We need an overhead gantry that loads sheet onto a flatbed laser cutter and brings the cut sheet back out. It's for job shops that want the laser to run with nobody standing at it. We'd build about 60 a year ourselves, one per laser. Sheets are steel, oily, 3050 mm long, 1120 to 1525 mm wide and up to 25 mm thick, so the rated lift is 930 kg. Oily sheets stick together, and it must never load two. A forklift brings up to 3000 kg of stock on a skid, and the driver must not have to go under the machine.

The laser's table is 900 mm high, with its centre 6030 mm behind the stock's. Its pallet can drop by 150 mm under a cut sheet. Between its slats there are free lanes at 50 mm pitch, except the middle one and every fourteenth to each side. Cut sheets are full of loose parts. When the parts are tabbed, we'd also like to set the sheet on a low skid in the stock's place, 200 mm off the floor. A full exchange of sheets may take 90 s. There's slag and dust everywhere.

Keep it under 3.6 m high, because many halls have a crane above that, and under 6 t without stock, so that an ordinary slab will do. You get 400 V three-phase and air at 6 bar. The end of the overhead structure must take our next cell module: nine M16 holes, three by three at 80 mm. If the power fails or someone hits a stop, a carried sheet must stay up. Guard it to ISO 13855 for distances and ISO 13857 for openings, including the side where the forklift comes in.

The designer's answer:

**What has to be carried, and how far**

A full sheet is 3.05 × 1.525 × 0.025 m × 7850 = 913 kg, so 930 kg is the working load. I estimate the cup frame at 300 kg, the slide that carries it at 620 kg and the carriage at 470 kg. That makes about 2300 kg, or 22.6 kN, moving overhead. It travels 6030 mm. The stack is up to 112 mm high when it is narrow sheet, so its top may be at 972 mm. The head carries a 25 mm sheet with its underside at 1140 mm.

**One beam, held from one side**

A post under each end of a central beam would be simplest, but the front one would stand in the way of the stock. Columns on both sides would be spared most of the bending but put two more feet on the operator's side. I choose two columns on the right, 4600 mm apart, with braced arms.

The beam is 250 × 250 × 9 hollow section in S355. At mid-span it sees 22.6 × 4.6 / 4 = 26 kN m, which is about 40 MPa and 3 mm of sag.

The columns are worse off. With the load about 840 mm past the front one, that column takes 22.6 × 5.44 / 4.6 = 27 kN at 1.8 m. With the beam's weight this is about 55 kN m. A 300 × 200 × 9 section carries it at 80 MPa, and its bending lets the head sink by about 7 mm. A 200 square section would hold too, but sink about 19 mm, most of the 25 mm that the cups' springs take up on landing.

**Two strokes to get down**

From 1165 mm, the cups must reach the table and also a skid at 200 mm. One slide with 1100 mm of stroke would need rails 400 mm longer. They can't grow downward, since the mast's face plate already ends 55 mm above the head's cross plate. The top would rise from 3217 to 3617 mm, which is too high. So a chain hoist gives 700 mm and an air cylinder on the slide gives 400 mm.

The cylinder also solves the landing. The cup frame sinks under its own weight and 0.2 bar until the cups' springs carry it, so the stack's height needn't be known.

**Holding one oily sheet**

Twenty-eight cups of 125 mm hold 860 N each at −80 kPa. That is 24.1 kN, 2.6 times the sheet. All lie within ±523 mm across the sheet, so they seal on the 1120 mm stock as well. Every controlled stop of the carriage is a ramp of 1.25 m/s², which takes 930 × 1.25 = 1.2 kN. With friction of 0.1, the cups give (24.1 − 9.1) × 0.1 = 1.5 kN. The usual factor of 1.5 on suction asks for friction of 1.2 / (24.1 / 1.5 − 9.1) = 0.17, so the cups must be chosen and tested for that on oil.

One corner cup lifts by up to 50 mm and an air jet blows under the edge. A contact gauge then checks for a second sheet. The peel cylinder is regulated to 525 N, so it stalls before its cup lets go. The ejectors suck when their coils are dead, and a relay allows release only when a feeler has sensed a landing.

**Taking out a sheet full of holes**

Cups can't hold loose parts, so a fork of 58 tines enters the free lanes at 780 mm and the pallet lowers the sheet onto it. Each tine is 8 mm S355. The outermost pair stands just outside the sheet's ends, so the others carry 9120 / 56 = 163 N each. Behind its tapered length a tine is 65 mm deep and sees about 109 N m, or 19 MPa. The tines hang out in front, so cam followers run in channel tracks: the front ones bear down and the rear ones pull up. A rack at each side keeps the wide fork square.

**Stock in, driver out**

A cart on floor rails rolls 2000 mm forward to be loaded. Its three bearers carry the skid. The weight bends the 40 mm axles: 8.6 kN per wheel at 73 mm from its bearing would bow them by 27 mm over their length. A third bearing on each axle cuts the bow to about 3 mm.

**Drives**

| Axis | Needs | Has |
|---|---|---|
| Travel | 2300 × 1.25 = 2.9 kN, plus friction | 7.2 N m × 20 × 0.95 / 0.045 = 3.0 kN rated, 5.7 kN peak |
| Hoist | (930 + 920) × 9.81 = 18.1 kN | 24.4 × 60 × 0.95 / 0.061 = 22.8 kN |
| Cup cylinder | (930 + 300) × 9.81 = 12.1 kN | 18 kN at 6 bar |
| Fork | rolling and starting a loaded fork | 4.2 × 40 × 0.85 / 0.045 = 3.2 kN |
| Cart | rolling about 3.5 t | 2.25 × 100 × 0.8 / 0.08 = 2.2 kN |

Five size 35 rail blocks carry the overhung head. The two front upper ones take about 16 kN each, against 49.5 kN rated. The hoist has two duplex chains of 106 kN, and one alone would hold the load nearly six times. Travel, fork and cart use the same 30-tooth, module 3 pinion.

**How 60 a year are made**

Nearly everything structural is sawn section or laser-cut plate, welded and painted. Faces that guide the head or the fork are ground or bored after welding, because welding moves them: rail seats, the fork's tracks and the bosses for the guide rods. A ground packer fits the carriage to the two travel rails without pinching them. Shafts are turned or ground, and gears are hobbed. Profile rails, racks, gear units, cylinders, cups and bearings are bought. The hours for 60 a year aren't worked out yet, and the beam needs a grinder that takes 7680 mm.

**Cables and hoses**

Power and air enter at the near column, rise to troughs beside the beam and reach the carriage through an energy chain. Further chains serve the slide, fork and cart. The hose and bus cable to the cup frame hang in loops long enough for its 400 mm. Floor cables cross the cell under covers. Hoods cover the fork's racks, and the rail blocks have wipers.

**Putting it together**

Columns are anchored and levelled on jack screws, then the beam is bolted on. Rails, rack and carriage follow, then hoist, slide and cup frame. The fork's shaft and the cart's axles lift into open slots from below, already built up; only the cart's outer bearings are slid on afterwards. The fork, cart, fence and light curtain come last. For service, a sprung pin locks the raised slide to the mast before the gate will open.

**Guarding the forklift's side**

A light curtain closes the aisle at 3550 mm ahead of the stock's centre. The cart comes within 605 mm of it. With 0.28 s to stop, ISO 13855 asks for 1600 × 0.28 + 128 = 576 mm. The head stays 2555 mm away and needs 1600 × 0.46 + 750 = 1486 mm, as a hand can reach it over the curtain. The cart never crosses the curtain, so it is never muted.

**Check against the brief**

- Sheets of 1120 to 1525 mm and 930 kg: met. The travel drive may go slightly past its rated 3.0 kN while it speeds up, with 5.7 kN to draw on.
- Stock of 3000 kg: the bearers take 10 kN each, about 160 MPa in S355. The axles see 100 MPa, but the wheels' pin holes weaken them there, so their fatigue strength isn't shown and has to be worked out.
- Driver not under the machine: met. The truck breaks the light curtain, so everything stands still while it loads.
- Table at 900 mm and 6030 mm away: met.
- Low skid at 200 mm: setting down is met, as the cups reach 65 mm, but only with the cart forward, and on a skid that clears the 60 mm floor rails and the cart's energy chain. Fetching the skid by forklift is missed: the cart stands in between, and its sill, 100 mm off the floor, can't pass back over the skid. It has to be emptied by hand.
- One sheet only: peel and gauge provided; to be tested on oily stock. The peel's 525 N bend the corner of a 25 mm sheet by less than 1 mm, so another way to part thick sheets must be found. A one-sided gauge of this size usually judges only a few millimetres of steel, so for thicker sheets the check is missed. A load cell at the hoist's torque arm must weigh each lift and stop it at a second sheet. Its seat has to be worked out, as the arm's bolt is clamped in a sleeve, and how thin a sheet it can tell is to be tested. The air nozzle has seats for 1120 and 1525 mm sheets and is moved by hand; widths between get their jet from further off.
- 90 s: travel 25 s, fork 25 s and vertical moves 9 s leave 30 s for vacuum and peeling. To be tested; clearing the fork comes on top.
- Height 3.6 m: met, 3217 mm.
- Mass 6 t: estimated at 4.6 t and perhaps 15% more. Met on paper; to be weighed. The slab must also take the front column's 55 kN m, so its thickness and the anchors have to be worked out.
- Slag and dust: covers, seals and wipers are in place, but the travel rack is open and needs a cover or a brush at its pinion; life is to be tested.
- 400 V and 6 bar: met, if the hall gives 16 A and 1.5 m³/min.
- Next module: its holes are met, nine M16 in a 30 mm plate. We need its load from you to check beam and columns.
- Sheet stays up after a stop or power failure: the hoist's brake and the cylinder's rod lock hold the height, and vacuum stays on, with check valves and an air reservoir. Holding time is to be tested, and so is the sheet's grip if the power fails at full travel speed. Nobody may go under it. With the power off the light curtain stops no one, so the cup frame needs sprung catches under the sheet's long edges, as its ends pass the columns by only 90 mm; their reach for each width, their weight and their hold on thin sheet must be worked out. Without a buffer the brake would drop with no ramp when the power fails, so a module in the cabinet keeps the 24 V up for 1 s. That carries the servo's controls, its brake and the safety relay through the 0.4 s ramp, while the carriage's own 290 J feed the servo's amplifier.
- ISO 13855: met only on assumed stopping times, so not shown yet. The cart has only 29 mm to spare, so they must be measured. If it takes more than 0.298 s, the curtain must move forward.
- ISO 13857: met over the fence's top, but for the travel pinion, and through its mesh, missed along the floor. The fence is 2200 mm high, which keeps hands from all that moves up to 1800 mm. From there to 2700 mm it asks for 400 mm; the pinion comes to 289 mm from the rear fence at its end stop, so it needs a guard. Over a fence of 1670 mm hands would reach a sheet that passes 180 mm inside the left fence's panels. The sheet passes 162 mm inside the gate's mesh and the fork's cable bracket 185 mm inside the right fence's. Openings of 35 mm would ask for 200 mm there; the mesh has 27 mm, which ask for 120 mm. The panels end 290 mm above the floor, where 180 mm keeps a crawling person out, so a strip under each fixed panel leaves 170 mm. The gate can't carry one, as it swings in only 8 mm above the fork's stops, and a person can still crawl under it. A foot can also reach under the strips: such a gap asks for 1100 mm, and the cart runs 190 mm inside the left fence's. How to close the gate and the fence down to the floor has to be worked out.

Untabbed parts still have to be cleared from the fork by hand, through the gate, so for them running with nobody at the machine is missed. Thin tabbed sheets can be piled on the fork by the head: four wide ones of 3 mm, at 110 kg each, with the cup frame's 300 kg and its cylinder's 60 kg on landing, put 800 kg on a fork that carries 930. How well the cups hold cut sheet is to be tested. For thick tabbed ones it is missed too, since the fork takes only one and a sheet on the low skid keeps the cart from bringing the next. Is one exchange between visits enough for thick and untabbed work, or shall we work out an unloading place that a truck can reach, which costs floor space?

**Still open**

The model below has none of these changes yet.

- Hold up release: catches, cups, weighing, parting thick sheets, axles, slab and anchors, the pinion's guard, the travel rack's cover, stopping times, the gaps under gate and fence.
- Waits for your answer: the unloading place, the next module's load.

design.py (build123d, millimetres) builds the pieces and their assembly, and ends with product, the parts list, where each made piece names the folder of its shop programs. Its other words: bodies: what moves as one, the first standing still; joins: how the copies of a body hold; joints: a tree, each at 0 in the pose drawn; after: joints that move first; holds_by: the pair that keeps a setting, or hand, or load; couples: gears, screws, belts and cables; springs: their two ends; cables: drawn only; order: each copy with the way it comes from, and how far; show: about six seconds of the product at work; stands: false if it is held, hung or bolted down; mounted: what a wall, door or bench holds; carries: the load of its use; yearly: how many are made in a year; spec: the ratings, loads, sizes and flows of such a product; drives: what moves each axis; tools: tool points with their payload; unit: two parts of one bought reducer or screw. Part 1 of 6:

FILE: design.py
"""Sheet loading gantry for a flatbed laser: overhead vacuum head, unloading fork, stock cart and fence.

x runs along the sheet's long side, y along the beam; the origin is on the floor under the middle of the stock.
Tubes and folded sections lie along their own z; plates lie on their own xy plane.
"""
import math

from build123d import *


X, Y, Z = Vector(1, 0, 0), Vector(0, 1, 0), Vector(0, 0, 1)
SIDES = (-1, 1)
UP = (Align.CENTER, Align.CENTER, Align.MIN)
DOWN = (Align.CENTER, Align.CENTER, Align.MAX)

# Standard threads and fasteners
PITCH = {3: 0.5, 4: 0.7, 6: 1, 8: 1.25, 10: 1.5, 12: 1.75, 14: 2, 16: 2, 20: 2.5, 24: 3}
CLEAR = {3: 3.4, 4: 4.5, 6: 6.6, 8: 9, 10: 11, 12: 13.5, 14: 16, 16: 18, 20: 22, 24: 26}
CAP_HEADS = {3: (5.5, 2.5), 4: (7, 3), 6: (10, 5), 8: (13, 6), 10: (16, 8), 12: (18, 10), 16: (24, 14)}  # ISO 4762: head, key
HEXAGONS = {6: (10, 4), 14: (21, 8.8), 16: (24, 10), 20: (30, 12.5)}  # ISO 4017: flats, head height
PORT, PORT_PITCH, PORT_CORE, PORT_THREAD = 13.16, 1.337, 11.8, 13  # G1/4 to ISO 228
FINE_NUT = (30, 1.5, 46, 12)  # M30 x 1.5 lock nut: thread, pitch, flats, height
DOWEL, DOWEL_DEEP, DOWEL_SEAT = (10, 40), 20, 9.97  # hardened, to ISO 8734; its seat takes the undersize reamer for a press fit
RIVET_NUTS = {4: (6, 11, 5), 6: (9, 15, 6)}  # for walls thinner than the screw: hole, length, plain depth
WASHERS = {12: (13, 24, 2.5), 16: (17, 30, 3)}  # ISO 7089
SWITCH_THREAD, SWITCH_LENGTH = 18, 70  # M18 x 1 barrel to IEC 60947-5-2
SWITCH_NUT, GAUGE_NUT, JACK_NUT, ROD_NUT = (24, 4), (46, 6), (30, 10), (55, 18)  # lock nuts: flats, height
SENSOR_LENGTH, TAB, TAB_HOLE_AT = 80, (50, 110, 10), 85  # an M18 sensor and the tab that holds it

# Size 35 profile rail to ISO 12090
RAIL_W, RAIL_H, RAIL_WAIST, RAIL_PITCH, RAIL_SINK = 34, 29, 25, 80, 12
BLOCK_H, BLOCK_W, BLOCK_L, BLOCK_STEEL, BLOCK_HOLES, BLOCK_THREAD = 55, 70, 112, 80, 50, 16

# Module 3 gearing, shared by travel, fork and cart
MODULE, TEETH, BACKLASH = 3, 30, 0.2
TOOTH_PITCH, PITCH_R = math.pi * MODULE, MODULE * TEETH / 2
HUB_D, HUB_L, FACE_W = 62, 25, 30
RACK, RACK_HOLE_AT, RACK_HOLE_PITCH, RACK_SINK = 29, 10, 240, 9
OUTPUT_D, OUTPUT_NECK, OUTPUT_KEY, OUTPUT_KEY_TOP = 32, 25, (10, 8, 45), 19.3  # key to DIN 6885
PILOT_D, DRIVE_HOLES = 70, 90
AXLE_D, AXLE_PLAY, AXLE_SLOT, CROSS_PIN = 40, 0.04, 44, 10
STEADY_GAP, STEADY_T = 160, 15  # a third bearing beside each gearmotor keeps the long shafts in mesh
UNIT_SIDE, UNIT_HOLES, UNIT_FLANGE, UNIT_RING = 130, 102, 16, 51  # UCF208 flange bearing

# Columns; sections are width, depth, wall
COLUMN, COLUMN_X, COLUMN_YS, COLUMN_TOP, COLUMN_CAP = (300, 200, 9), 1765, (1000, 5600), 2750, 10
COLUMN_FACE, COLUMN_BACK = COLUMN_X - COLUMN[0] / 2, COLUMN_YS[0] + COLUMN[1] / 2
FOOT, FOOT_X, GROUT_WINDOW = (900, 600, 35), 1950, (240, 140)
FOOT_ANCHORS = [(x, s * 245) for x in (-395, -185, 150, 395) for s in SIDES]
FOOT_JACKS = [(a * 395, b * 130) for a in SIDES for b in SIDES]
FOOT_RIB, HEEL_RIB, RIB_T, FOOT_RIB_X, HEEL_RIB_Y = (180, 300), (390, 270), 12, 85, 60  # the fence passes over the heel ribs
EYE, EYE_WINDOW, EYE_Z = 60, 40, 2635
CABLE_WAY, GROMMET_BORE = (150, 110), 40
INLET, INLET_Z, INLET_HOLES, CABLE_HOLE, CABLE_HOLE_XS = (240, 300, 120), 1250, (200, 340), 50, (-60, 0, 60)
INLET_GLANDS = [(x, 35 + 50 * (k % 2)) for k, x in enumerate((-68, -50, -32, 32, 50, 68, 0))]  # in its bottom
INLET_SIDE_ZS, AIR_UNIT_X, AIR_UNIT_Z, AIR_UNIT_HOLES = (-25, 25), 1800, 1650, 160
INLET_AISLE_DEPTH = 25  # a second pair of side glands, for the loading aisle
AIR_MAIN, AIR_BRANCH = 22, 16  # hoses of 16 and 12 bore: 1.5 m3/min loses 0.3 bar on its way to the valves
ARM, ARM_Z = (125, 125, 6), 2570
BRACE_DROP, BRACE_ANGLE, CORNER_DROP = 940, 39, 112
DUCT, DUCT_X, DUCT_HOLES = (110, 75, 820), 700, (100, 720)

# Beam
BEAM, BEAM_X, BEAM_Z, BEAM_MID, BEAM_HALF = (250, 250, 9), 110, 2670, 3600, 3840
BEAM_LEFT, BEAM_RIGHT, BEAM_TOP = BEAM_X - BEAM[0] / 2, BEAM_X + BEAM[0] / 2, BEAM_Z + BEAM[1] / 2
END_T, END_CORNER, END_PITCH, SPLICE_T = 30, 15, 80, 10
BEAM_TUBE = BEAM_HALF - END_T - SPLICE_T / 2
SEAT, SEAT_SHOULDER, RAIL_X = (50, 12), (12, 4), 30  # the rail lies against the shoulder
RUN_OUT, RAIL_CHAMFER = (0.5, 1), 1.5  # the grinding stock stays in the corners of rail seats and tracks
RAIL_LENGTHS = (4000, 3680)  # the two rails are butted away from the splice and from each other
RAIL_OFF = BEAM[1] / 2 + SEAT[1]
LEDGE, LEDGE_Z, TRAVEL_TEETH, RACK_GAP = (25, 25), 2684, 814, 5  # the rack stands off the tube, so that it can be set straight
PAD, FLANGE, FLANGE_Z, ARM_BOLTS = (300, 200, 25), (300, 220, 25), 2660, (220, 65)
ARM_TIP = BEAM_RIGHT + PAD[2] + FLANGE[2]
BRACKET, BRACKET_Z, BRACKET_L, BRACKET_YS = (50, 50, 4), 2590, 335, (1750, 2820, 4330, 5200)
TROUGH, TROUGH_XS, TROUGH_END = (140, 60, 2100), (315, 495), 5400  # two lengths to a run
TROUGH_JOINT = TROUGH_END - TROUGH[2]
SHEET_T, THIN_T = 2, 1.2
STOP, STOP_HOLES, STOP_HOLE_AT, BUFFER_Z, BUFFER = (100, 100, 16, 60), 30, 60, 75, (50, 30)
ABSORBER, ABSORBER_ROD, ABSORBER_NUT = (45, 1.5, 150), (96, 75), (57, 10)  # thread, pitch, length; reach, stroke
ABSORBER_X, ABSORBER_GAP, ABSORBER_BRACKET, ABSORBER_BOLTS, ABSORBER_SEAT_T = 120, 20, (150, 100, 19, 90), (65, 125), 20
FLAG, FLAG_HOLES, FLAG_HOLE_AT, LONG_FLAG, FLAG_GAP = (30, 60, 5, 60), 36, 20, (120, 40, 20), 15  # a flag begins FLAG_GAP beyond the work
STOP_PAD = (60, 90, 12)
CARRIER_W, NARROW_W, CARRIER_BAND, CARRIER_R, CARRIER_AXIS, CARRIER_HOLES = 120, 80, 20, 100, 26, 50  # energy chains
CARRIER_FIXED_Y, CARRIER_BEND_Y, DECK_Z = 4640, 3310, 2945  # 3380 of straight chain; the absorbers' ends ask for 3280

HEAD_Y = 4000
TRAVEL, LIFT, CUP_STROKE, PEEL_STROKE, FORK_TRAVEL, CART_TRAVEL = (-4120, 2150), (-725, 25), 400, 50, (-60, 2600), (-2025, 25)
OVERRUN, FORK_OVERRUN = 120, 60  # from each end of the work to its stop, and 25 on lift and cart; the carriage brakes in 100
OVER_CART, OVER_TABLE, TABLE_STROKE = TRAVEL[0] + OVERRUN, TRAVEL[1] - OVERRUN, FORK_TRAVEL[1] - FORK_OVERRUN

# Carriage and mast; behind the ram
MAST, MAST_X, MAST_Y, MAST_BOTTOM, MAST_TOP = (250, 250, 9), -225, 4610, 1920, 2990
FACE, FACE_BOTTOM = (304, 15), 1755
FACE_Y = MAST_Y - MAST[1] / 2 - FACE[1]
LIFT_RAIL, LIFT_RAIL_X, LIFT_BLOCK_ZS = 1170, 115, (2596, 2894)
RAIL_STOP, RAIL_STOP_X, RAIL_STOP_HOLES, RAIL_STOP_PAD = (56, 50, 40), 123, 28, 10
SADDLE_T, LOWER_SADDLE_T, SADDLE_XS, SADDLE_YS, SADDLE_NOSE_X, BLOCK_YS = 22, 24, (-100, 145), (4420, 5120), -62, (4490, 5060)
NOSE_BLOCK_Y, NOSE_TIP = 4370, (66, 4315)  # a third upper block shares the overhung head's weight with the front one
PACKER_T = 4  # ground to the measured gap, so that the saddles don't pinch the two rails
SADDLE_OFF = RAIL_OFF + BLOCK_H
SIDE_HOLE, SIDE_HOLES = 9, ((300, -120), (300, 120), (560, -80), (40, 0))  # by these it is screwed down for milling
SIDE_T, SIDE_X, SIDE_YS, SIDE_STEP_Y, SIDE_SCREW_YS = 25, -87.5, (4505, 5130), 4990, (4530, 4650, 4770, 4890, 5010)
SHELF_T, SHELF_Z, SHELF_XS, SHELF_SCREW_YS, SHELF_DOWEL_YS = 20, 2715, (-155, -27), (5015, 5065, 5115), (5040, 5090)
PINION_X, PINION_Y = BEAM_LEFT - RACK_GAP - RACK + MODULE - PITCH_R, BEAM_MID + 169 * TOOTH_PITCH
TRAVEL_RATIO, REDUCER_L, SERVO_L = 20, 190, 250
CLAMP_R, CLAMP_AT, CLAMP_SEAT, CLAMP_Z = 27, 18, 9, 23 - REDUCER_L  # slit hub for the servo's shaft
SWITCH_X, SWITCH_YS = 110, (4700, 4860)
TOW_T, TOW_Y, TOW_END_Y, TOW_SCREW_XS = 10, 4960, 5560, (20, 100)
LOOP_X, LOOP_Y, LOOP_ZS = -296, 4790, (2000, 1750, 2250)  # the lift's energy chain hangs behind the mast: fixed end, bend, moving end
LOOP_LUG, LOOP_POST = (95, 60, 10), (70, 10)

# Hoist: duplex chain 16B-2 to ISO 606
CHAIN_PITCH, CHAIN_LINKS, CHAIN_X, CHAIN_ROW, ROLLER_D, LINK_H = 25.4, 112, 39, 15.94, 15.88, 21
LINK_INSIDE, LINK_OUTSIDE, LINK_PLATE = 17.02, 25.45, 3.1
SPROCKET_TEETH, SPROCKET_OD, SPROCKET_T = 15, 133.5, 15.8
SPROCKET_R = CHAIN_PITCH / 2 / math.sin(math.pi / SPROCKET_TEETH)
CHAIN_SPAN = (CHAIN_LINKS - SPROCKET_TEETH) / 2 * CHAIN_PITCH
HEAD_PLATE_T, HEAD_PLATE_XS, HEAD_PLATE_YS, CHAIN_WINDOW = 20, (-385, SADDLE_NOSE_X), (4360, 4750), (156, 160)
PILLOW_H, PILLOW_HOLES, PILLOW_FOOT = 57.2, 159, 21  # UCP210
HOIST_Y, HOIST_Z = 4503, MAST_TOP + HEAD_PLATE_T + PILLOW_H
IDLER_Z = HOIST_Z - CHAIN_SPAN
HOIST_D, HOIST_PLAY, HOIST_COLLAR, HOIST_ENDS = 50, 0.03, (62, 30), (-150, 430)
HOIST_KEY, SPROCKET_KEY, HOIST_KEY_DEEP, HOIST_KEY_TOP = (14, 9, 160), (14, 9, 70), 5.5, 28.8  # DIN 6885
HOIST_KEY_X, SPROCKET_KEY_X = 320, 55
KEYWAYS = [(-SPROCKET_KEY_X, SPROCKET_KEY[2]), (SPROCKET_KEY_X, SPROCKET_KEY[2]), (HOIST_KEY_X, HOIST_KEY[2])]
HOIST_BRACKET_T, HOIST_BRACKET_YS, HOIST_FACE_X, HOIST_HOLES = 15, (4320, 4640), -17, 106
TORQUE_ARM, TORQUE_ARM_T, TORQUE_EYE, TORQUE_BUSH = 220, 12, (64, 32), (17, 30, 54)  # the gear unit rides on the shaft and leans on a rubber bush
CHEEK_T, CHEEK_X, CHEEK_BOTTOM, CHEEK_L, IDLER_D = 12, 81, 1785, 110, 25
IDLER_PLAY, TAKE_UP, IDLER_ROD = 0.05, 20, 220  # the idlers are set in slots, to tension the chains
ANCHOR_Z, ANCHOR_T, ANCHOR_ROLLERS, ANCHOR_SEAT, ANCHOR_GROOVE, ANCHOR_BAR = IDLER_Z + 35 * CHAIN_PITCH, 14.5, 5, 16, 15, (135, 46, 35)
KEEPER, KEEPER_LEG, KEEPER_BRIDGE, KEEPER_HOLES, KEEPER_THREAD = (192, 100, 50), 20, 12, (172, 60), 18
HOOD_W, HOOD_HALF, HOOD_H, HOOD_FOOT, HOOD_HOLES = 160, 98, 160, 30, (110, 228)

# Lift slide
RAM, RAM_TOP, RAM_CAP = (150, 150, 6), 2940, 10
RAM_BACK = FACE_Y - BLOCK_H
RAM_Y = RAM_BACK - FACE[1] - RAM[1] / 2
CROSS, CROSS_TOP = (1300, 1660, 20), 1700
CROSS_WINDOWS = [(0, -410, 1180, 480), (-405, 50, 370, 300), (405, 50, 370, 300)]  # middle and size
RIB, RIB_XS, CAP_T = (50, 100, 4), (190, 370, 625), 5
WEB_T, WEB_GAP, WEB_TOP, WEB_RIGHT, WEB_CHAMFER, COVER_T = 6, 110, 2460, 640, (240, 165), 6
WEB_LEFT = MAST_X + RAM[0] / 2
ROD_D, ROD_PLAY, ROD_X, ROD_Y, ROD_THREAD = 50, 0.06, 480, 750, 30
ROD_SET_HOLE, ROD_KEY_HOLE = 20, 32  # a rod's foot finds its place within 2 before it is screwed tight
BOSS_D, BOSS_BORE, BOSS_ZS, BOSS_SEAT = 127, 95, (1520, 1900), (100, 60)
CARRIER_FLANGE, CARRIER_L, CARRIER_PRESS, BUSH = 10, 55, 0.09, (55, 40)  # wrapped bush to ISO 3547
COLLAR = (110, 20)
CYLINDER_BORE, CYLINDER_CAP, CYLINDER_HOLES, CYLINDER_L, LOCK_L = 200, 220, 175, 760, 240  # ISO 15552, rod M36 x 2
PISTON_ROD, PISTON_ROD_OUT, PISTON_THREAD = 40, 95, (36, 2, 72)
VALVES, VALVE_HOLES, LIFT_VALVES_AT = (120, 70, 65), 140, (-180, -770)
TANK, TANK_HOLES, TANK_AT = (240, 600), 280, (200, 600)
LIFT_BUFFER_Y = FACE_Y - 5 - HEAD_Y
LOCK_Z, LOCK_LUG, LOCK_GAP, LOCK_HOLES = 1980, (120, 340, 25), 5, 60  # a sprung pin locks the raised slide to the mast
LOCK_PIN, LOCK_PIN_STROKE, LOCK_PIN_PLAY, LOCK_CASE = 30, 22, (0.5, 4), (63, 90, 80, 12)  # play in lug and mast

# Cup frame, y from the head's middle
SPAR, SPAR_Y, SPAR_HALF, SPAR_TOP = (100, 100, 4.5), 345, 1370, 1335
YOKE_HALF, MIDDLE_YOKE_HALF = 825, SPAR_Y + SPAR[0] / 2
ROD_PAD, JOINT_PAD, JOINT_HOLES, JOINT_H = (150, 30), (150, 25), 76, 124
BAR, BAR_XS, BAR_YS, CUP_PITCH = (60, 40, 3.2), (215, 790, 1330), (-510, 510), 230  # all five rows seal on the narrow stock
CUP_YS = [k * CUP_PITCH for k in range(-2, 3)]
BAR_TOP, YOKE_TOP = SPAR_TOP + BAR[1], SPAR_TOP + SPAR[1]
CUP_D, CUP_H, CUP_Z = 125, 38, 1165
CUP_SEAT = CUP_Z + CUP_H
STEM_D, STEM_PLAY, STEM_L, STEM_THREAD, STEM_NUT, STEM_FLATS = 20, 0.1, 254, 44, 20, (17, 12)
SLEEVE_HEAD, SLEEVE_L, SLEEVE_THREAD, SLEEVE_FLATS = (40, 45), 58, 26, (36, 20)
SPRING_WIRE, SPRING_D, SPRING_COILS, SPRING_FREE = 3, 28, 12, 122  # the landed frame sinks 25 of its springs' 69
PLUNGER_WIRE, PLUNGER_SPRING_D, PLUNGER_COILS, PLUNGER_FREE, PLUNGER_THREAD = 2, 26, 11, 130, 20
SPRING_L = BAR_TOP - SLEEVE_L - CUP_SEAT
PEEL_AT, PEEL_PLATE, PEEL_BODY, PEEL_HOLES, PEEL_OUT = (BAR_XS[-1], CUP_YS[0]), (80, 15), (65, 97), 46.5, 58  # ISO 21287
PEEL_STEM_L = BAR_TOP + PEEL_PLATE[1] - PEEL_OUT - CUP_SEAT
PEEL_HEAD, PEEL_PORT_Z, PEEL_FLAT, PEEL_STUD, PEEL_NECK = (32, 60), 37, 14, 14, 7.6
SENSOR_PLATE, SENSOR_X, PLUNGER_Y, PLUNGER_PITCH, PLUNGER_STROKE = (170, 110, 10), 1130, -435, 120, 80  # it gives way further than the cups
GAUGE_THREAD, GAUGE_L, GAUGE_LIFT, GAUGE_Y = 36, 125, 5, PLUNGER_Y - BAR[0] / 2 - TAB[0] / 2
FEELER_GAP, FEELER_TRIP = 2, 13  # the feeler sees the gauge once the landing head has pushed it up
NOZZLE_YS, NOZZLE_ARM, NOZZLE_DROP = (-645, -850), 50, 35  # the jet stands 45 outside a sheet of 1120 or of 1525
EJECTOR, EJECTOR_X, EJECTOR_HOLES, EJECTOR_PORTS, PORT_SPACING, HEAD_VALVES_X = (190, 60, 70), 1060, 210, 7, 24, 645
BOX, BOX_AT, BOX_WALL, BOX_LID, BOX_PLATE, BOX_HOLES = (260, 160, 90), (-1060, -CUP_PITCH / 2), 3, 4, (600, 170, 6), 290
BOX_LID_HOLES, GLAND_XS, GLAND_Z = (244, 144), (-60, -20, 20, 60), 40
BOARD, BOARD_HOLES, BOARD_Z = (170, 90, 1.6), [(x, s * 40) for x in (-80, 0, 80) for s in SIDES], 14
TERMINALS = [(x, s * 38) for s in SIDES for x in GLAND_XS]
HANG_X, HANG_Y, HANG_R, HANG_Z = 280, -190, 80, SPAR_TOP - 70  # hose and bus cable hang between the spars, with slack for the cup slide's stroke

# Fork
FORK_BEAM, FORK_Y, FORK_TOP, FORK_HALF = (150, 150, 6), 2635, 660, 1660
TINE_T, TINE_L, TINE_PITCH, TINE_COUNT, TINE_GAP_EVERY = 8, 1650, 50, 31, 14
TINE_ROOT, TINE_NOSE, TINE_NECK, TINE_TIP, TENON = 105, 45, (240, 65), (60, 25, 8), (20, 35)
TINE_XS = [s * k * TINE_PITCH for s in SIDES for k in range(1, TINE_COUNT + 1) if k % TINE_GAP_EVERY]
LUG_XS = [k * TINE_PITCH for k in (-TINE_COUNT - 1, -TINE_GAP_EVERY, 0, TINE_GAP_EVERY, TINE_COUNT + 1)]
COMB_T, COMB_GAP, COMB_HALF, COMB_SILL, COMB_H, FRONT_COMB_H, SLOT_PLAY = 10, 106, 1620, 15, 73, 50, 0.4
TIE_D, TIE_Z, TIE_HALF = 12, 45, 1625
TRUCK_T, TRUCK_X, TRUCK_YS, TRUCK_BOTTOM, ROLLER_YS = 20, 1324, (2370, 2950), 194, (2440, 2890)
TRUCK_JAW, TRUCK_JAW_PLAY = (30, 125), 0.4  # each truck reaches up both sides of the beam
TRACK, TRACK_X, TRACK_Z, TRACK_MID, TRACK_L, FORK_TEETH = (105, 45, 12), 1400, 170, 3930, 3520, 320
TRACK_TOP, FOLLOWER_D, FOLLOWER_L = TRACK_Z + TRACK[0], 80, 42  # the axial rollers have 2 of play a side
GEAR_OUT, RACK_DROP = 4, 0.3  # the gears stay clear of the track's web, and off the racks' roots
FOLLOWER_ZS = (TRACK_TOP - TRACK[2] - FOLLOWER_D / 2, TRACK_Z + TRACK[2] + FOLLOWER_D / 2)
SHAFT_Y, SHAFT_Z, SHAFT_HALF = TRACK_MID - 137 * TOOTH_PITCH, TRACK_TOP - MODULE + PITCH_R, TRACK_X + GEAR_OUT + FACE_W
FORK_SWITCH_YS, FORK_SWITCH_Z, FLAG_X, FORK_SWITCH_GAP = (2400, 2920), TRACK_TOP + 40, 1358, 4
RACK_HOOD_L, RACK_HOOD_OUT, RACK_HOOD_IN, RACK_HOOD_ZS, RACK_HOOD_PITCH = 1510, 45, 20, (190, 230, 378), 470  # over each rack, in two lengths
MOTOR_PLATE_T, FORK_MOTOR_X, GEARBOX = 12, 700, 130
SLEEPER, SLEEPER_HALF, SLEEPER_PITCH, FORK_STOP_X = (75, 150, 3.2), 1410, 1140, 1322
INVERTER, INVERTER_X, INVERTER_HOLES = (310, 130, 150), 700, 335
HORN, HORN_T, HORN_W, FORK_CARRIER_X, FORK_FIXED_Y = (165, 230), 6, 100, 1765, 4010
FLOOR_PLATE, FLOOR_ANCHOR_AT = (160, 160, 20), 50

# Cart
CART_TUBE, CART_HALF, CART_Y, CART_TOP = (75, 75, 4), 1525, 882.5, 700
CART_SIDE_X, STRINGER_X, RUNG_Y, LEG_BOTTOM = 1370, -940, 670, 100
SPARE_HOLE, RUNG_HOLE_XS, SPARE_CLIP_XS = 16, (-420, 0, 420), (1095, 1145)  # in the frame's top, for other bearers and for guide pins
BEARER, BEARER_XS, BEARER_HALF, CLIP, CLIP_HOLE_AT = (50, 75, 4.5), (-1095, -75, 945), 905, (40, 30, 5, 40), 25
WHEEL_D, WHEEL_FLANGE, WHEEL_TAPER, WHEEL_TREAD, WHEEL_Y, WHEEL_PLAY = 160, (190, 12), 4, 55, 735, 5
FLOOR_RAIL, FLOOR_RAIL_X, FLOOR_RAIL_PLATES = (60, 50, 10), 1400, 5
AXLE_Z = FLOOR_RAIL[0] + WHEEL_D / 2
AXLE_PLATE_T, AXLE_PLATE_X, AXLE_PLATE_ZS, CLAW, CLAW_GAP = 15, 1462, (30, 280), (32, 25, 12), 2
AXLE_HALF, CART_MOTOR_X = AXLE_PLATE_X + AXLE_PLATE_T + UNIT_RING, 400
CART_STOP, CART_STOP_X, CART_BUFFER_Z = (100, 150, 16, 60), FLOOR_RAIL_X - FLOOR_PLATE[0] / 2 + 20, LEG_BOTTOM + CART_TUBE[0] / 2 - FLOOR_PLATE[2]
CART_SWITCH_GAP, CART_TAB_X = 10, 1585  # the rear right leg passes a sensor, which sets the count anew
CART_FIXED_Y, CART_BEND_Y = -400, -560  # an energy chain runs under the cart, between its axles
COVER, COVER_WAY, COVER_XS, COVER_Y = (1400, 160, 24), (60, 18), (-875, 690), 1540  # floor cables cross the cell in it
STOCK, RUNNER, RUNNER_YS, DECK_BOARD, DECK_BOARDS, DECK_PITCH = (3050, 1120, 40), 60, (-440, 0, 440), (135, 25), 9, 362

# Fence
POST, POST_TOP, POST_CAP = (60, 60, 2), 2200, 3  # by ISO 13857 no hand reaches over it to what moves up to 1800
POST_FOOT, POST_ANCHORS = (100, 200, 12), (60, 150)
PANEL_TUBE, PANEL_BOTTOM, BAY, PANEL_SCREW_ZS, MID_RAIL_Z = (30, 30, 1.5, 4), 290, 640, (450, 2040), 830  # the tube's corner radius leads a panel in between its posts
PANEL_KEY_HOLE = 11  # a screw passes the stile's near wall and clamps its far one
STILE_VENT, STILE_VENT_ZS = 5, (390, 970, 1550)
HATCH_BORDER, HATCH_GAP = 60, 6  # each half of a door has a flat inner frame
MESH_WIRE, MESH_PITCH, MESH_INSET = 3, 30, 10
STRIP, STRIP_SLOT, STRIP_RIB_XS = (120, 3), (30, 105), (270, 390, 510)  # under the fixed panels; a long one has slots over the columns' heel ribs
LEFT_FENCE_X, LEFT_FENCE_Y, LEFT_BAYS = -1720, -1500, (("mesh", 1), ("mesh", 2), ("solid", 1), ("door", 1))
BEYOND_BAYS = (("solid", 2), ("solid", 2))  # from the gate to the laser's housing, which closes the rest of that side
RIGHT_FENCE_X, RIGHT_FENCE_Y, RIGHT_BAYS = 2000, -1280, [("mesh", n) for n in (1, 2, 2, 2, 2, 1, 2, 2)]
REAR_BAYS, RIGHT_STOPS, REAR_STOPS = (("mesh", 2),) * 3, (0, 4), (1,)  # posts with an emergency stop, counted along each fence
HINGE_D, HINGE_L, HINGE_REACH, HINGE_ZS, GATE_SWING, LATCH_Z = 16, 100, (18, 10), (480, 1400), 90, 1080
KEEP_GAP = 2  # a bolt through the post ends over the upper hinge, and keeps the gate from being lifted off
HANDLE, HANDLE_Z = (10, 120, 45), 1025
STATION, STATION_Z, STATION_HOLES, STATION_PLATE = (90, 190, 70), 1320, 216, (120, 240, 6)
GATE_SWITCH, GATE_SWITCH_HOLES, GATE_BAR = (30, 60, 33), 80, (120, 40, 20)
STOP_BOX = (60, 60, 55)

# Loading aisle: a panel on each side and a light curtain across its mouth shut in the cart's whole run
AISLE_Y = -3550  # the curtain's plane, at the safety distance of ISO 13855 from the cart at its front buffers
LEFT_AISLE_BAYS, RIGHT_AISLE_BAYS = (LEFT_FENCE_Y - AISLE_Y) / BAY, (RIGHT_FENCE_Y - AISLE_Y) / BAY
CURTAIN, CURTAIN_Z, CURTAIN_AXIS, CURTAIN_WINDOW = (34, 1510, 36), 855, 24, (18, 1500, 1)  # type 4 to IEC 61496
CURTAIN_SWIVEL, CURTAIN_HOLES, CURTAIN_PLUG = (30, 10, 38), 1580, (12, 12)  # a swivel bracket at each end; M12 plug to IEC 61076-2-101


def at(x=0, y=0, z=0, up=Z, across=None):
    """A place whose z is `up` and whose x is `across`."""
    return Plane((x, y, z), x_dir=(Y if abs(up.X) == 1 else X) if across is None else across, z_dir=up).location


def grid(dx, dy, x=0, y=0):
    return [(x + a * dx / 2, y + b * dy / 2) for a in SIDES for b in SIDES]


def pair(dx, x=0, y=0):
    return [(x + s * dx / 2, y) for s in SIDES]


def row(length, pitch):
    """Even stations along a length, measured from its middle."""
    count = round(length / pitch)
    return [(k - (count - 1) / 2) * pitch for k in range(count)]


def on(z, points):
    return [at(x, y, z) for x, y in points]


def corner_radius(wall, stated=None):
    return stated or 2 * wall


def hollow(w, h, wall, corner=None):
    """Cold-formed hollow section."""
    r = corner_radius(wall, corner)
    with BuildSketch() as section:
        RectangleRounded(w, h, r)
        RectangleRounded(w - 2 * wall, h - 2 * wall, r - wall, mode=Mode.SUBTRACT)
    return section.sketch


def outline(*corners, plane=Plane.XY):
    with BuildSketch(plane) as sketch:
        with BuildLine():
            Polyline(*corners, close=True)
        make_face()
    return sketch.sketch


def channel(w, h, wall):
    return outline((-w / 2, 0), (w / 2, 0), (w / 2, h), (w / 2 - wall, h), (w / 2 - wall, wall), (wall - w / 2, wall), (wall - w / 2, h), (-w / 2, h))


def angle(w, h, wall):
    return outline((0, 0), (w, 0), (w, wall), (wall, wall), (wall, h), (0, h))


def bend_radius(t):
    return 1.5 * t


def folded(path, t):
    """Section of a sheet folded along the corners of its middle line."""
    points = [Vector(*p) for p in path]
    ways = [(b - a).normalized() for a, b in zip(points, points[1:])]
    normals = [Z.cross(w) for w in ways]
    mitres = [normals[0], *((a + b) / (1 + a.dot(b)) for a, b in zip(normals, normals[1:])), normals[-1]]
    left, right = ([p + m * s * t / 2 for p, m in zip(points, mitres)] for s in (1, -1))
    with BuildSketch() as section:
        add(outline(*left, *right[::-1]))
        for k, (a, b) in enumerate(zip(ways, ways[1:]), 1):
            inner, outer = (left, right) if a.cross(b).Z > 0 else (right, left)
            fillet(section.vertices().sort_by_distance(inner[k])[0], bend_radius(t))
            fillet(section.vertices().sort_by_distance(outer[k])[0], bend_radius(t) + t)
    return section.sketch


def spin(*profile, mode=Mode.ADD):
    """Revolves (radius, z) corners about z."""
    revolve(outline(*profile, plane=Plane.XZ), Axis.Z, mode=mode)


def slab(x0, x1, y0, y1, z0, z1, mode=Mode.ADD):
    with Locations(((x0 + x1) / 2, (y0 + y1) / 2, (z0 + z1) / 2)):
        Box(abs(x1 - x0), abs(y1 - y0), abs(z1 - z0), mode=mode)


def stud(d, length, places):
    with Locations(*places):
        Cylinder(d / 2, length, align=UP)


def hexagon(flats, z0, z1, mode=Mode.ADD):
    with BuildSketch(Plane.XY.offset(z0)) as sketch:
        RegularPolygon(flats / 2, 6, major_radius=False)
    extrude(sketch.sketch, z1 - z0, mode=mode)


def holes(d, depth, places):
    with Locations(*places):
        Cylinder(d / 2, depth, align=DOWN, mode=Mode.SUBTRACT)


def blind_threads(d, depth, places):
    holes(d, depth, places)
    holes(d - PITCH[d], depth + 3 * PITCH[d], places)


def slots(length, width, depth, places):
    """Round-ended slots along x, `length` over all."""
    with BuildSketch(*map(Plane, places)) as sketch:
        SlotOverall(length, width)
    extrude(sketch.sketch, -depth, mode=Mode.SUBTRACT)


def make_tube(section, length):
    with BuildPart() as tube:
        extrude(hollow(*section), length)
    return tube.part


def make_cap(section, t):
    """Welded lid of a hollow section."""
    with BuildPart() as cap:
        with BuildSketch():
            RectangleRounded(section[0], section[1], corner_radius(*section[2:]))
        extrude(amount=t)
    return cap.part


# ---------------------------------------------------------------- columns and beam

COLUMN_L = COLUMN_TOP - COLUMN_CAP - FOOT[2]
ARM_L = COLUMN_FACE - ARM_TIP
ARM_BOLT_GRID = [(s * ARM_BOLTS[0] / 2, k * ARM_BOLTS[1]) for s in SIDES for k in (-1, 0, 1)]
TRAVEL_STOP_YS = (SADDLE_YS[0] + TRAVEL[0], SADDLE_YS[1] + TRAVEL[1])
STOP_REACH = BUFFER[1] + STOP_HOLE_AT
ABSORBER_Z = BEAM_Z + SADDLE_OFF + SADDLE_T / 2
ABSORBER_BACK = ABSORBER_ROD[0] + ABSORBER_GAP + ABSORBER_BRACKET[2]
BEAM_TUBE_YS = (BEAM_MID - BEAM_HALF + END_T, BEAM_MID + SPLICE_T / 2)


def trough_path(w, h):
    x = (w - SHEET_T) / 2
    return (-x, h), (-x, SHEET_T / 2), (x, SHEET_T / 2), (x, h)


def make_foot():
    with BuildPart() as foot:
        with BuildSketch():
            RectangleRounded(FOOT[0], FOOT[1], 20)
            with Locations((COLUMN_X - FOOT_X, 0)):
                RectangleRounded(*GROUT_WINDOW, 20, mode=Mode.SUBTRACT)
        extrude(amount=FOOT[2])
        holes(CLEAR[24], FOOT[2], on(FOOT[2], FOOT_ANCHORS))
        holes(20, FOOT[2], on(FOOT[2], FOOT_JACKS))
    return foot.part


def make_column():
    back, wall = COLUMN[1] / 2, COLUMN[2]
    with BuildPart() as column:
        extrude(hollow(*COLUMN), COLUMN_L)
        holes(CABLE_HOLE, wall, [at(0, -back, EYE_Z - FOOT[2], -Y)])
        holes(CABLE_HOLE, wall, [at(x, back, INLET_Z - FOOT[2], Y) for x in CABLE_HOLE_XS])
        holes(6, wall, [at(x, back, z - FOOT[2], Y) for x, z in grid(*INLET_HOLES, y=INLET_Z) + pair(AIR_UNIT_HOLES, AIR_UNIT_X - COLUMN_X, AIR_UNIT_Z)])
    return column.part


def make_gusset(reach, height):
    with BuildPart() as gusset:
        extrude(outline((15, 0), (reach, 0), (reach, 20), (20, height), (0, height), (0, 15)), RIB_T)  # the corner is sniped for the column's weld
    return gusset.part


def make_foot_rib():
    return make_gusset(*FOOT_RIB)


def make_heel_rib():
    return make_gusset(*HEEL_RIB)


def make_column_cap():
    with BuildPart() as cap:
        add(make_cap(COLUMN, COLUMN_CAP))
        slots(*CABLE_WAY, COLUMN_CAP, [at(0, 0, COLUMN_CAP)])  # cable way
    return cap.part


def make_eye_plate():
    with BuildPart() as eye:
        with BuildSketch():
            RectangleRounded(EYE, EYE, 3)
            RectangleRounded(EYE_WINDOW, EYE_WINDOW, 3, mode=Mode.SUBTRACT)  # a square window over a drilled hole
        extrude(amount=6)
    return eye.part


def make_arm():
    with BuildPart() as arm:
        extrude(hollow(*ARM), ARM_L)
        holes(6, ARM[2], [at(0, ARM[1] / 2, DUCT_X - ARM_TIP + z, Y) for z in DUCT_HOLES])
    return arm.part


def strut_length(drop, slope):
    return drop / math.sin(math.radians(slope))


def make_strut(drop, slope):
    """A tube mitred to lie between the column's face and the arm's underside."""
    half, length, rise = ARM[0] / 2, strut_length(drop, slope), math.tan(math.radians(slope))
    with BuildPart() as strut:
        extrude(hollow(*ARM), length + ARM[0], both=True)
        extrude(outline((-half, -half * rise), (half, half * rise), (half, length - half / rise), (-half, length + half / rise), plane=Plane.XZ), ARM[1], both=True, mode=Mode.INTERSECT)
    return strut.part


def make_brace():
    return make_strut(BRACE_DROP, BRACE_ANGLE)


def make_corner_brace():
    return make_strut(CORNER_DROP, 45)


def make_arm_flange():
    with BuildPart() as flange:
        with BuildSketch(Plane.XY):
            with Locations((0, FLANGE_Z - BEAM_Z)):
                RectangleRounded(FLANGE[0], FLANGE[1], 10)
        extrude(amount=FLANGE[2])
        holes(CLEAR[20], FLANGE[2], on(FLANGE[2], ARM_BOLT_GRID))
    return flange.part


def make_beam_pad():
    with BuildPart() as pad:
        with BuildSketch():
            RectangleRounded(PAD[0], PAD[1], 10)
        extrude(amount=PAD[2])
        holes(20, PAD[2], on(PAD[2], ARM_BOLT_GRID))
    return pad.part


def make_duct():
    with BuildPart() as duct:
        extrude(folded(trough_path(*DUCT[:2]), SHEET_T), DUCT[2])
        holes(CLEAR[6], SHEET_T, [at(0, 0, z, -Y) for z in DUCT_HOLES])
    return duct.part


def make_front_beam():
    return make_tube(BEAM, BEAM_TUBE)


def make_rear_beam():
    return make_tube(BEAM, BEAM_TUBE)


def make_splice_plate():
    with BuildPart() as plate:
        add(make_cap(BEAM, SPLICE_T))  # diaphragm between the two sawn lengths of the beam
        holes(BEAM[0] / 2, SPLICE_T, [at(0, 0, SPLICE_T)])
    return plate.part


END_HOLES = [(i * END_PITCH, k * END_PITCH) for i in (-1, 0, 1) for k in (-1, 0, 1)]


def make_end_plate():
    with BuildPart() as plate:
        Box(BEAM[0], BEAM[1], END_T, align=UP)
        chamfer(plate.edges().filter_by(Axis.Z), END_CORNER)
        holes(16, END_T, on(END_T, END_HOLES))  # for the next beam of the cell
    return plate.part


def make_rail_seat():
    """The rail stands on y = 0; face and shoulder are ground on the welded beam."""
    (w, t), (shoulder_w, shoulder_h), wall = SEAT, SEAT_SHOULDER, -RAIL_W / 2
    left = wall - shoulder_w
    with BuildPart() as seat:
        extrude(outline((left, -t), (left + w, -t), (left + w, 0), (wall, 0), (wall, shoulder_h), (left, shoulder_h)), BEAM_HALF / 2, both=True)
        slab(wall, wall + RUN_OUT[0], 0, RUN_OUT[1], -BEAM_HALF / 2, BEAM_HALF / 2)
        holes(8, t, [at(0, 0, z, Y) for z in row(BEAM_HALF, RAIL_PITCH)])
    return seat.part


def make_rack_ledge():
    with BuildPart() as ledge:
        Box(*LEDGE, BEAM_HALF, align=UP)
        holes(8, LEDGE[1], [at(LEDGE[0] / 2 - RACK_GAP - RACK_HOLE_AT, LEDGE[1] / 2, BEAM_HALF / 2 + z, Y) for z in row(BEAM_HALF, RACK_HOLE_PITCH)])
    return ledge.part


def make_trough_bracket():
    with BuildPart() as bracket:
        extrude(hollow(*BRACKET), BRACKET_L)
        holes(RIVET_NUTS[6][0], BRACKET[2], [at(0, BRACKET[1] / 2, x - BEAM_RIGHT, Y) for x in TROUGH_XS])
    return bracket.part


def make_bracket_cap():
    return make_cap(BRACKET, CAP_T)


def make_trough(end, spots):
    """One length, which runs from `end` toward -y."""
    with BuildPart() as trough:
        extrude(folded(trough_path(*TROUGH[:2]), SHEET_T), TROUGH[2])
        holes(CLEAR[6], SHEET_T, [at(x, 0, end - y, -Y) for x, y in spots])
    return trough.part


def make_front_trough():
    return make_trough(TROUGH_JOINT, [(0, y) for y in BRACKET_YS[:2]])


def make_rear_trough():
    return make_trough(TROUGH_END, [(0, y) for y in BRACKET_YS[2:]] + pair(CARRIER_HOLES, y=CARRIER_FIXED_Y))


def make_buffer_angle(size, height):
    with BuildPart() as bracket:
        extrude(angle(*size[:3]), size[3] / 2, both=True)
        holes(CLEAR[8], size[2], [at(STOP_HOLE_AT, 0, s * STOP_HOLES / 2, -Y) for s in SIDES])
        holes(10, size[2], [at(0, height, 0, -X)])
    return bracket.part


def make_stop_bracket():
    return make_buffer_angle(STOP, BUFFER_Z)


def make_absorber_seat():
    with BuildPart() as seat:
        slab(0, ABSORBER_BRACKET[0], -ABSORBER_BRACKET[3] / 2, ABSORBER_BRACKET[3] / 2, 0, ABSORBER_SEAT_T)
        holes(16, ABSORBER_SEAT_T, [at(x, 0, ABSORBER_SEAT_T) for x in ABSORBER_BOLTS])
    return seat.part


def make_absorber_bracket():
    """Its foot points toward the carriage, so that the bolts have the long lever."""
    *section, width = ABSORBER_BRACKET
    with BuildPart() as bracket:
        extrude(angle(*section), width / 2, both=True)
        holes(CLEAR[16], section[2], [at(x, 0, 0, -Y) for x in ABSORBER_BOLTS])
        holes(ABSORBER[0] + 1, section[2], [at(0, ABSORBER_Z - BEAM_TOP - ABSORBER_SEAT_T, 0, -X)])
    return bracket.part


def make_switch_tab():
    with BuildPart() as tab:
        slab(-TAB[0] / 2, TAB[0] / 2, -TAB_HOLE_AT, TAB[1] - TAB_HOLE_AT, 0, TAB[2])
        holes(SWITCH_THREAD, TAB[2], [at(0, 0, TAB[2])])
    return tab.part


def make_flag():
    with BuildPart() as flag:
        extrude(angle(*FLAG[:3]), FLAG[3] / 2, both=True)
        holes(CLEAR[6], FLAG[2], [at(FLAG_HOLE_AT, 0, z, -Y) for z, _ in pair(FLAG_HOLES)])
    return flag.part


def make_long_flag():
    with BuildPart() as flag:
        Box(*LONG_FLAG, align=UP)
    return flag.part


# ---------------------------------------------------------------- carriage and hoist

LIFT_RAIL_MID = MAST_TOP - LIFT_RAIL / 2
LIFT_RAIL_SCREWS = [(s * LIFT_RAIL_X, LIFT_RAIL_MID + z) for s in SIDES for z in row(LIFT_RAIL, RAIL_PITCH)]
RAIL_STOP_Z = FACE_BOTTOM + RAIL_STOP[1] / 2
RAIL_STOP_SCREWS = [p for s in SIDES for p in pair(RAIL_STOP_HOLES, s * RAIL_STOP_X, RAIL_STOP_Z)]
SADDLE_SCREWS = [p for y in BLOCK_YS for p in grid(BLOCK_HOLES, BLOCK_HOLES, RAIL_X, y - HOIST_Y)]
NOSE_SCREWS = grid(BLOCK_HOLES, BLOCK_HOLES, RAIL_X, NOSE_BLOCK_Y - HOIST_Y)
PILLOW_BOLTS = grid(2 * LIFT_RAIL_X, PILLOW_HOLES)
SIDE_OUTLINE = [(y - HOIST_Y, z) for y, z in ((SIDE_YS[0], PACKER_T - SADDLE_OFF), (SIDE_YS[1], PACKER_T - SADDLE_OFF), (SIDE_YS[1], SHELF_Z - BEAM_Z), (SIDE_STEP_Y, SHELF_Z - BEAM_Z), (SIDE_STEP_Y, SADDLE_OFF), (SIDE_YS[0], SADDLE_OFF))]
STEP_R = 12
REDUCER_HOLES = grid(DRIVE_HOLES - 10, DRIVE_HOLES - 10)
HOOD_PATH = [(s * y, z) for s, way in ((-1, 1), (1, -1)) for y, z in ((HOOD_HALF + HOOD_FOOT, SHEET_T / 2), (HOOD_HALF, SHEET_T / 2), (HOOD_HALF, HOOD_H - 45), (HOOD_HALF - 45, HOOD_H))[::way]]


def make_mast():
    with BuildPart() as mast:
        extrude(hollow(*MAST), MAST_TOP - MAST_BOTTOM)
        holes(LOCK_PIN + LOCK_PIN_PLAY[1], MAST[2], [at(MAST[0] / 2, 0, LOCK_Z - MAST_BOTTOM, X)])
    return mast.part


def make_mast_face():
    with BuildPart() as face:
        slab(-FACE[0] / 2, FACE[0] / 2, 0, MAST_TOP - FACE_BOTTOM, 0, FACE[1])
        slab(-CHEEK_X - CHEEK_T, CHEEK_X + CHEEK_T, 0, MAST_BOTTOM - FACE_BOTTOM, 0, FACE[1], Mode.SUBTRACT)  # the chains turn here
        holes(8, FACE[1], [at(x, z - FACE_BOTTOM, FACE[1]) for x, z in LIFT_RAIL_SCREWS])
        holes(12, FACE[1], [at(x, z - FACE_BOTTOM, FACE[1]) for x, z in RAIL_STOP_SCREWS])
    return face.part


def make_idler_cheek():
    front = FACE_Y - HOIST_Y
    with BuildPart() as cheek:
        extrude(outline((front, CHEEK_BOTTOM - IDLER_Z), (-front, CHEEK_BOTTOM - IDLER_Z), (front + CHEEK_L, MAST_BOTTOM - IDLER_Z), (front, MAST_BOTTOM - IDLER_Z)), CHEEK_T)
        slots(CLEAR[12] + TAKE_UP, CLEAR[12], CHEEK_T, [at(0, 0, CHEEK_T, Z, Y)])
    return cheek.part


def make_idler_axle():
    r, bore = (IDLER_D - IDLER_PLAY) / 2, CLEAR[12] / 2
    with BuildPart() as axle:
        spin((bore, -CHEEK_X), (r - 0.5, -CHEEK_X), (r, 0.5 - CHEEK_X), (r, CHEEK_X - 0.5), (r - 0.5, CHEEK_X), (bore, CHEEK_X))
    return axle.part


def make_rail_stop():
    with BuildPart() as stop:
        Box(*RAIL_STOP, align=UP)
        holes(CLEAR[12], RAIL_STOP[2], on(RAIL_STOP[2], pair(RAIL_STOP_HOLES)))
    return stop.part


def make_head_plate():
    t = HEAD_PLATE_T
    with BuildPart() as plate:
        slab(*(x - MAST_X for x in HEAD_PLATE_XS), *(y - HOIST_Y for y in HEAD_PLATE_YS), 0, t)
        with BuildSketch():
            RectangleRounded(*CHAIN_WINDOW, 4)
        extrude(amount=t, mode=Mode.SUBTRACT)
        holes(16, t, on(t, PILLOW_BOLTS))
        holes(6, t, on(t, grid(*HOOD_HOLES)))
    return plate.part


def make_side_plate():
    with BuildPart() as plate:
        with BuildSketch() as sketch:
            add(outline(*SIDE_OUTLINE))
            fillet(sketch.vertices().sort_by_distance((*SIDE_OUTLINE[3], 0))[0], STEP_R)
        extrude(amount=SIDE_T / 2, both=True)
        holes(SIDE_HOLE, SIDE_T, on(SIDE_T / 2, SIDE_HOLES))
        blind_threads(12, 24, [at(y - HOIST_Y, PACKER_T - SADDLE_OFF, 0, -Y) for y in SIDE_SCREW_YS])
        blind_threads(12, 24, [at(y - HOIST_Y, SHELF_Z - BEAM_Z, 0, Y) for y in SHELF_SCREW_YS])
        holes(DOWEL_SEAT, DOWEL_DEEP + 2, [at(y - HOIST_Y, SHELF_Z - BEAM_Z, 0, Y) for y in SHELF_DOWEL_YS])
    return plate.part


def make_saddle_packer():
    with BuildPart() as packer:
        slab(-SIDE_T / 2, SIDE_T / 2, SIDE_YS[0] - HOIST_Y, SADDLE_YS[1] - 10 - HOIST_Y, 0, PACKER_T)
        holes(CLEAR[12], PACKER_T, [at(0, y - HOIST_Y, PACKER_T) for y in SIDE_SCREW_YS])
    return packer.part


def make_saddle(t):
    """Blank of the plates that lie on the upper and under the lower travel blocks."""
    (x0, x1), (y0, y1), nose = SADDLE_XS, (y - HOIST_Y for y in SADDLE_YS), SIDE_YS[0] - HOIST_Y
    with BuildPart() as saddle:
        extrude(outline((SADDLE_NOSE_X, y0), (x1, y0), (x1, y1), (SADDLE_NOSE_X, y1), (SADDLE_NOSE_X, y1 - 10), (x0, y1 - 10), (x0, nose), (SADDLE_NOSE_X, nose)), t)
        holes(CLEAR[8], t, on(t, SADDLE_SCREWS))
    return saddle.part


def make_upper_saddle():
    with BuildPart() as saddle:
        add(make_saddle(SADDLE_T))
        slab(SADDLE_NOSE_X, NOSE_TIP[0], NOSE_TIP[1] - HOIST_Y, SADDLE_YS[0] - HOIST_Y, 0, SADDLE_T)
        holes(CLEAR[8], SADDLE_T, on(SADDLE_T, NOSE_SCREWS))
        slab(SADDLE_XS[0], SADDLE_NOSE_X, SIDE_STEP_Y - HOIST_Y, SADDLE_YS[1] - HOIST_Y, 0, SADDLE_T, Mode.SUBTRACT)  # way to the shelf's screws
        holes(SWITCH_THREAD, SADDLE_T, [at(SWITCH_X, y - HOIST_Y, SADDLE_T) for y in SWITCH_YS])
        holes(10, SADDLE_T, [at(x, TOW_Y - HOIST_Y, SADDLE_T) for x in TOW_SCREW_XS])
    return saddle.part

def make_lower_saddle():
    with BuildPart() as saddle:
        add(make_saddle(LOWER_SADDLE_T))
        holes(CLEAR[12], LOWER_SADDLE_T, [at(SIDE_X, y - HOIST_Y, LOWER_SADDLE_T) for y in SIDE_SCREW_YS])
    return saddle.part


def make_hoist_bracket():
    """A rib between saddle and head plate, with an ear for the torque arm; the hoist shaft passes through the origin."""
    (y0, y1), foot, deck, ear = (y - HOIST_Y for y in HOIST_BRACKET_YS), BEAM_Z + SADDLE_OFF + SADDLE_T - HOIST_Z, -PILLOW_H, 35
    with BuildPart() as bracket:
        extrude(outline((y0, foot), (y1, foot), (y1, deck), (3 * ear - TORQUE_ARM, deck), (ear - TORQUE_ARM, ear), (-ear - TORQUE_ARM, ear), (-ear - TORQUE_ARM, deck)), HOIST_BRACKET_T)
        holes(16, HOIST_BRACKET_T, [at(-TORQUE_ARM, 0, HOIST_BRACKET_T)])
    return bracket.part


def make_loop_lug():
    reach, h, t = LOOP_LUG
    with BuildPart() as lug:
        slab(0, reach, -h / 2, h / 2, 0, t)
        holes(6, t, on(t, pair(CARRIER_HOLES, LOOP_Y - MAST_Y - MAST[1] / 2)))
    return lug.part


def make_drive_shelf():
    with BuildPart() as shelf:
        slab(*(x - PINION_X for x in SHELF_XS), SIDE_STEP_Y + STEP_R - PINION_Y, 65, 0, SHELF_T)
        fillet(shelf.edges().filter_by(Axis.Z), 10)
        holes(PILOT_D, SHELF_T, [at(0, 0, SHELF_T)])
        holes(CLEAR[10], SHELF_T, on(SHELF_T, REDUCER_HOLES))
        holes(15, SHELF_T, [at(SIDE_X - PINION_X, y - PINION_Y, SHELF_T) for y in SHELF_SCREW_YS])  # wide, to set the backlash
        holes(DOWEL[0], SHELF_T, [at(SIDE_X - PINION_X, y - PINION_Y, SHELF_T) for y in SHELF_DOWEL_YS])  # drilled with the side plate once it is set
    return shelf.part


def make_tow_plate():
    x0, x1, half, end = TOW_SCREW_XS[0] - 30, TROUGH_XS[1], 50, TOW_END_Y - TOW_Y
    with BuildPart() as plate:
        extrude(outline((x0, -half), (x1 + half, -half), (x1 + half, end + half), (x1 - half, end + half), (x1 - half, 3 * half), (x1 - 3 * half, half), (x0, half)), TOW_T)
        holes(CLEAR[10], TOW_T, [at(x, 0, TOW_T) for x in TOW_SCREW_XS])
        holes(6, TOW_T, on(TOW_T, pair(CARRIER_HOLES, x1, end)))
    return plate.part


def make_hoist_shaft():
    r, (z0, z1), (collar_d, collar_l) = (HOIST_D - HOIST_PLAY) / 2, HOIST_ENDS, HOIST_COLLAR
    with BuildPart() as shaft:
        spin((0, z0), (r - 1, z0), (r, z0 + 1), (r, -collar_l / 2), (collar_d / 2, -collar_l / 2), (collar_d / 2, collar_l / 2), (r, collar_l / 2), (r, z1 - 1), (r - 1, z1), (0, z1))
        for z, length in KEYWAYS:
            slots(length, HOIST_KEY[0], HOIST_KEY_DEEP, [at(HOIST_D / 2, 0, z, X, Z)])
    return shaft.part


def make_chain_hood():
    with BuildPart() as hood:
        extrude(folded(HOOD_PATH, SHEET_T), HOOD_W)
        holes(CLEAR[6], SHEET_T, [at(y, 0, HOOD_W / 2 + x, -Y) for x, y in grid(*HOOD_HOLES)])
    return hood.part


def make_chain_keeper():
    w, h, depth = KEEPER
    with BuildPart() as keeper:
        Box(w, h, depth, align=DOWN)
        Box(w - 2 * KEEPER_LEG, h, depth - KEEPER_BRIDGE, align=DOWN, mode=Mode.SUBTRACT)
        blind_threads(8, KEEPER_THREAD, on(0, grid(*KEEPER_HOLES)))
    return keeper.part


def gear_blank(bore):
    """(radius, z) corners, hub first."""
    r, tip, top = bore / 2, PITCH_R + MODULE, HUB_L + FACE_W
    return (r + 0.5, 0), (HUB_D / 2, 0), (HUB_D / 2, HUB_L), (tip, HUB_L), (tip, top), (r + 0.5, top), (r, top - 0.5), (r, 0.5)


def tooth_gaps():
    """Involute gaps of 20 degrees; a tooth points along x."""
    pressure = math.radians(20)
    base, root = PITCH_R * math.cos(pressure), PITCH_R - 1.25 * MODULE
    involute = lambda a: math.tan(a) - a
    half = lambda r: (TOOTH_PITCH + BACKLASH) / 4 / PITCH_R - involute(pressure) + involute(math.acos(base / r))
    flank = [(r * math.cos(half(r)), r * math.sin(half(r))) for r in (base + 0.2, PITCH_R, PITCH_R + MODULE + 0.2)]
    other = [(x, -y) for x, y in flank]
    with BuildSketch() as gap:
        with BuildLine():
            ThreePointArc(*flank)
            Polyline(flank[2], (PITCH_R + 2 * MODULE, 0), other[2])
            ThreePointArc(*other[::-1])
            Polyline(other[0], (root + 0.4, -1.3), (root, -0.75), (root, 0.75), (root + 0.4, 1.3), flank[0])
        make_face()
    with BuildSketch(Plane.XY.offset(HUB_L)) as gaps:
        with PolarLocations(0, TEETH, 180 / TEETH):
            add(gap.sketch)
    return gaps.sketch


def make_drive_pinion():
    with BuildPart() as pinion:
        spin(*gear_blank(OUTPUT_D))
        extrude(tooth_gaps(), FACE_W, mode=Mode.SUBTRACT)
        slab(0, OUTPUT_KEY_TOP, -OUTPUT_KEY[0] / 2, OUTPUT_KEY[0] / 2, 0, HUB_L + FACE_W, Mode.SUBTRACT)
    return pinion.part


def make_axle_gear():
    with BuildPart() as gear:
        spin(*gear_blank(AXLE_D))
        extrude(tooth_gaps(), FACE_W, mode=Mode.SUBTRACT)
        holes(CROSS_PIN, HUB_D, [at(HUB_D / 2, 0, HUB_L / 2, X)])
    return gear.part


def make_end_washer():
    with BuildPart() as washer:
        Cylinder(22, 6, align=UP)
        holes(CLEAR[12], 6, [at(0, 0, 6)])
    return washer.part


# ---------------------------------------------------------------- lift slide

RODS = grid(2 * ROD_X, 2 * ROD_Y)
RAM_SCREWS = [p for s in SIDES for z in LIFT_BLOCK_ZS for p in grid(BLOCK_HOLES, BLOCK_HOLES, s * LIFT_RAIL_X, z)] + grid(*KEEPER_HOLES, y=ANCHOR_Z)
LIFT_BUFFERS = pair(2 * LIFT_RAIL_X, MAST_X, LIFT_BUFFER_Y)
RIB_L = CROSS[1] - 2 * CAP_T
WEB_H, WEB_W = WEB_TOP - CROSS_TOP, WEB_RIGHT - WEB_LEFT
WEB_OUTLINE = ((0, 0), (WEB_W, 0), (WEB_W, WEB_H - WEB_CHAMFER[1]), (WEB_W - WEB_CHAMFER[0], WEB_H), (0, WEB_H))
COVER_PATH = ((WEB_W - 10, 0), (WEB_W - 10, WEB_H - WEB_CHAMFER[1] - 5), (WEB_W - WEB_CHAMFER[0] - 4, WEB_H - 10), (0, WEB_H - 10))
ANCHOR_REACH = HOIST_Y - SPROCKET_R - RAM_BACK
BOSS_L = BOSS_ZS[1] - BOSS_ZS[0]
ROD_FOOT = YOKE_TOP + ROD_PAD[1]
ROD_L = BOSS_ZS[1] + CARRIER_FLANGE + CUP_STROKE - ROD_FOOT


def make_cross_plate():
    t = CROSS[2]
    with BuildPart() as plate:
        with BuildSketch():
            RectangleRounded(CROSS[0], CROSS[1], 5)
            for x, y, w, h in CROSS_WINDOWS:
                with Locations((x, y)):
                    RectangleRounded(w, h, 40, mode=Mode.SUBTRACT)
        extrude(amount=t)
        holes(BOSS_D + 0.4, t, on(t, RODS))
        holes(80, t, [at(0, 0, t)])
        holes(CLEAR[16], t, on(t, grid(CYLINDER_HOLES, CYLINDER_HOLES)))
        holes(10, t, on(t, LIFT_BUFFERS + pair(TANK_HOLES, *TANK_AT)))
        holes(6, t, on(t, pair(VALVE_HOLES, *LIFT_VALVES_AT)))
    return plate.part


def make_rib():
    return make_tube(RIB, RIB_L)


def make_rib_cap():
    return make_cap(RIB, CAP_T)


def make_ram():
    return make_tube(RAM, RAM_TOP - RAM_CAP - CROSS_TOP)


def make_ram_cap():
    return make_cap(RAM, RAM_CAP)


def make_ram_plate():
    with BuildPart() as plate:
        slab(-FACE[0] / 2, FACE[0] / 2, 0, RAM_TOP - CROSS_TOP, 0, FACE[1])
        holes(CLEAR[8], FACE[1], [at(x, z - CROSS_TOP, FACE[1]) for x, z in RAM_SCREWS])
    return plate.part
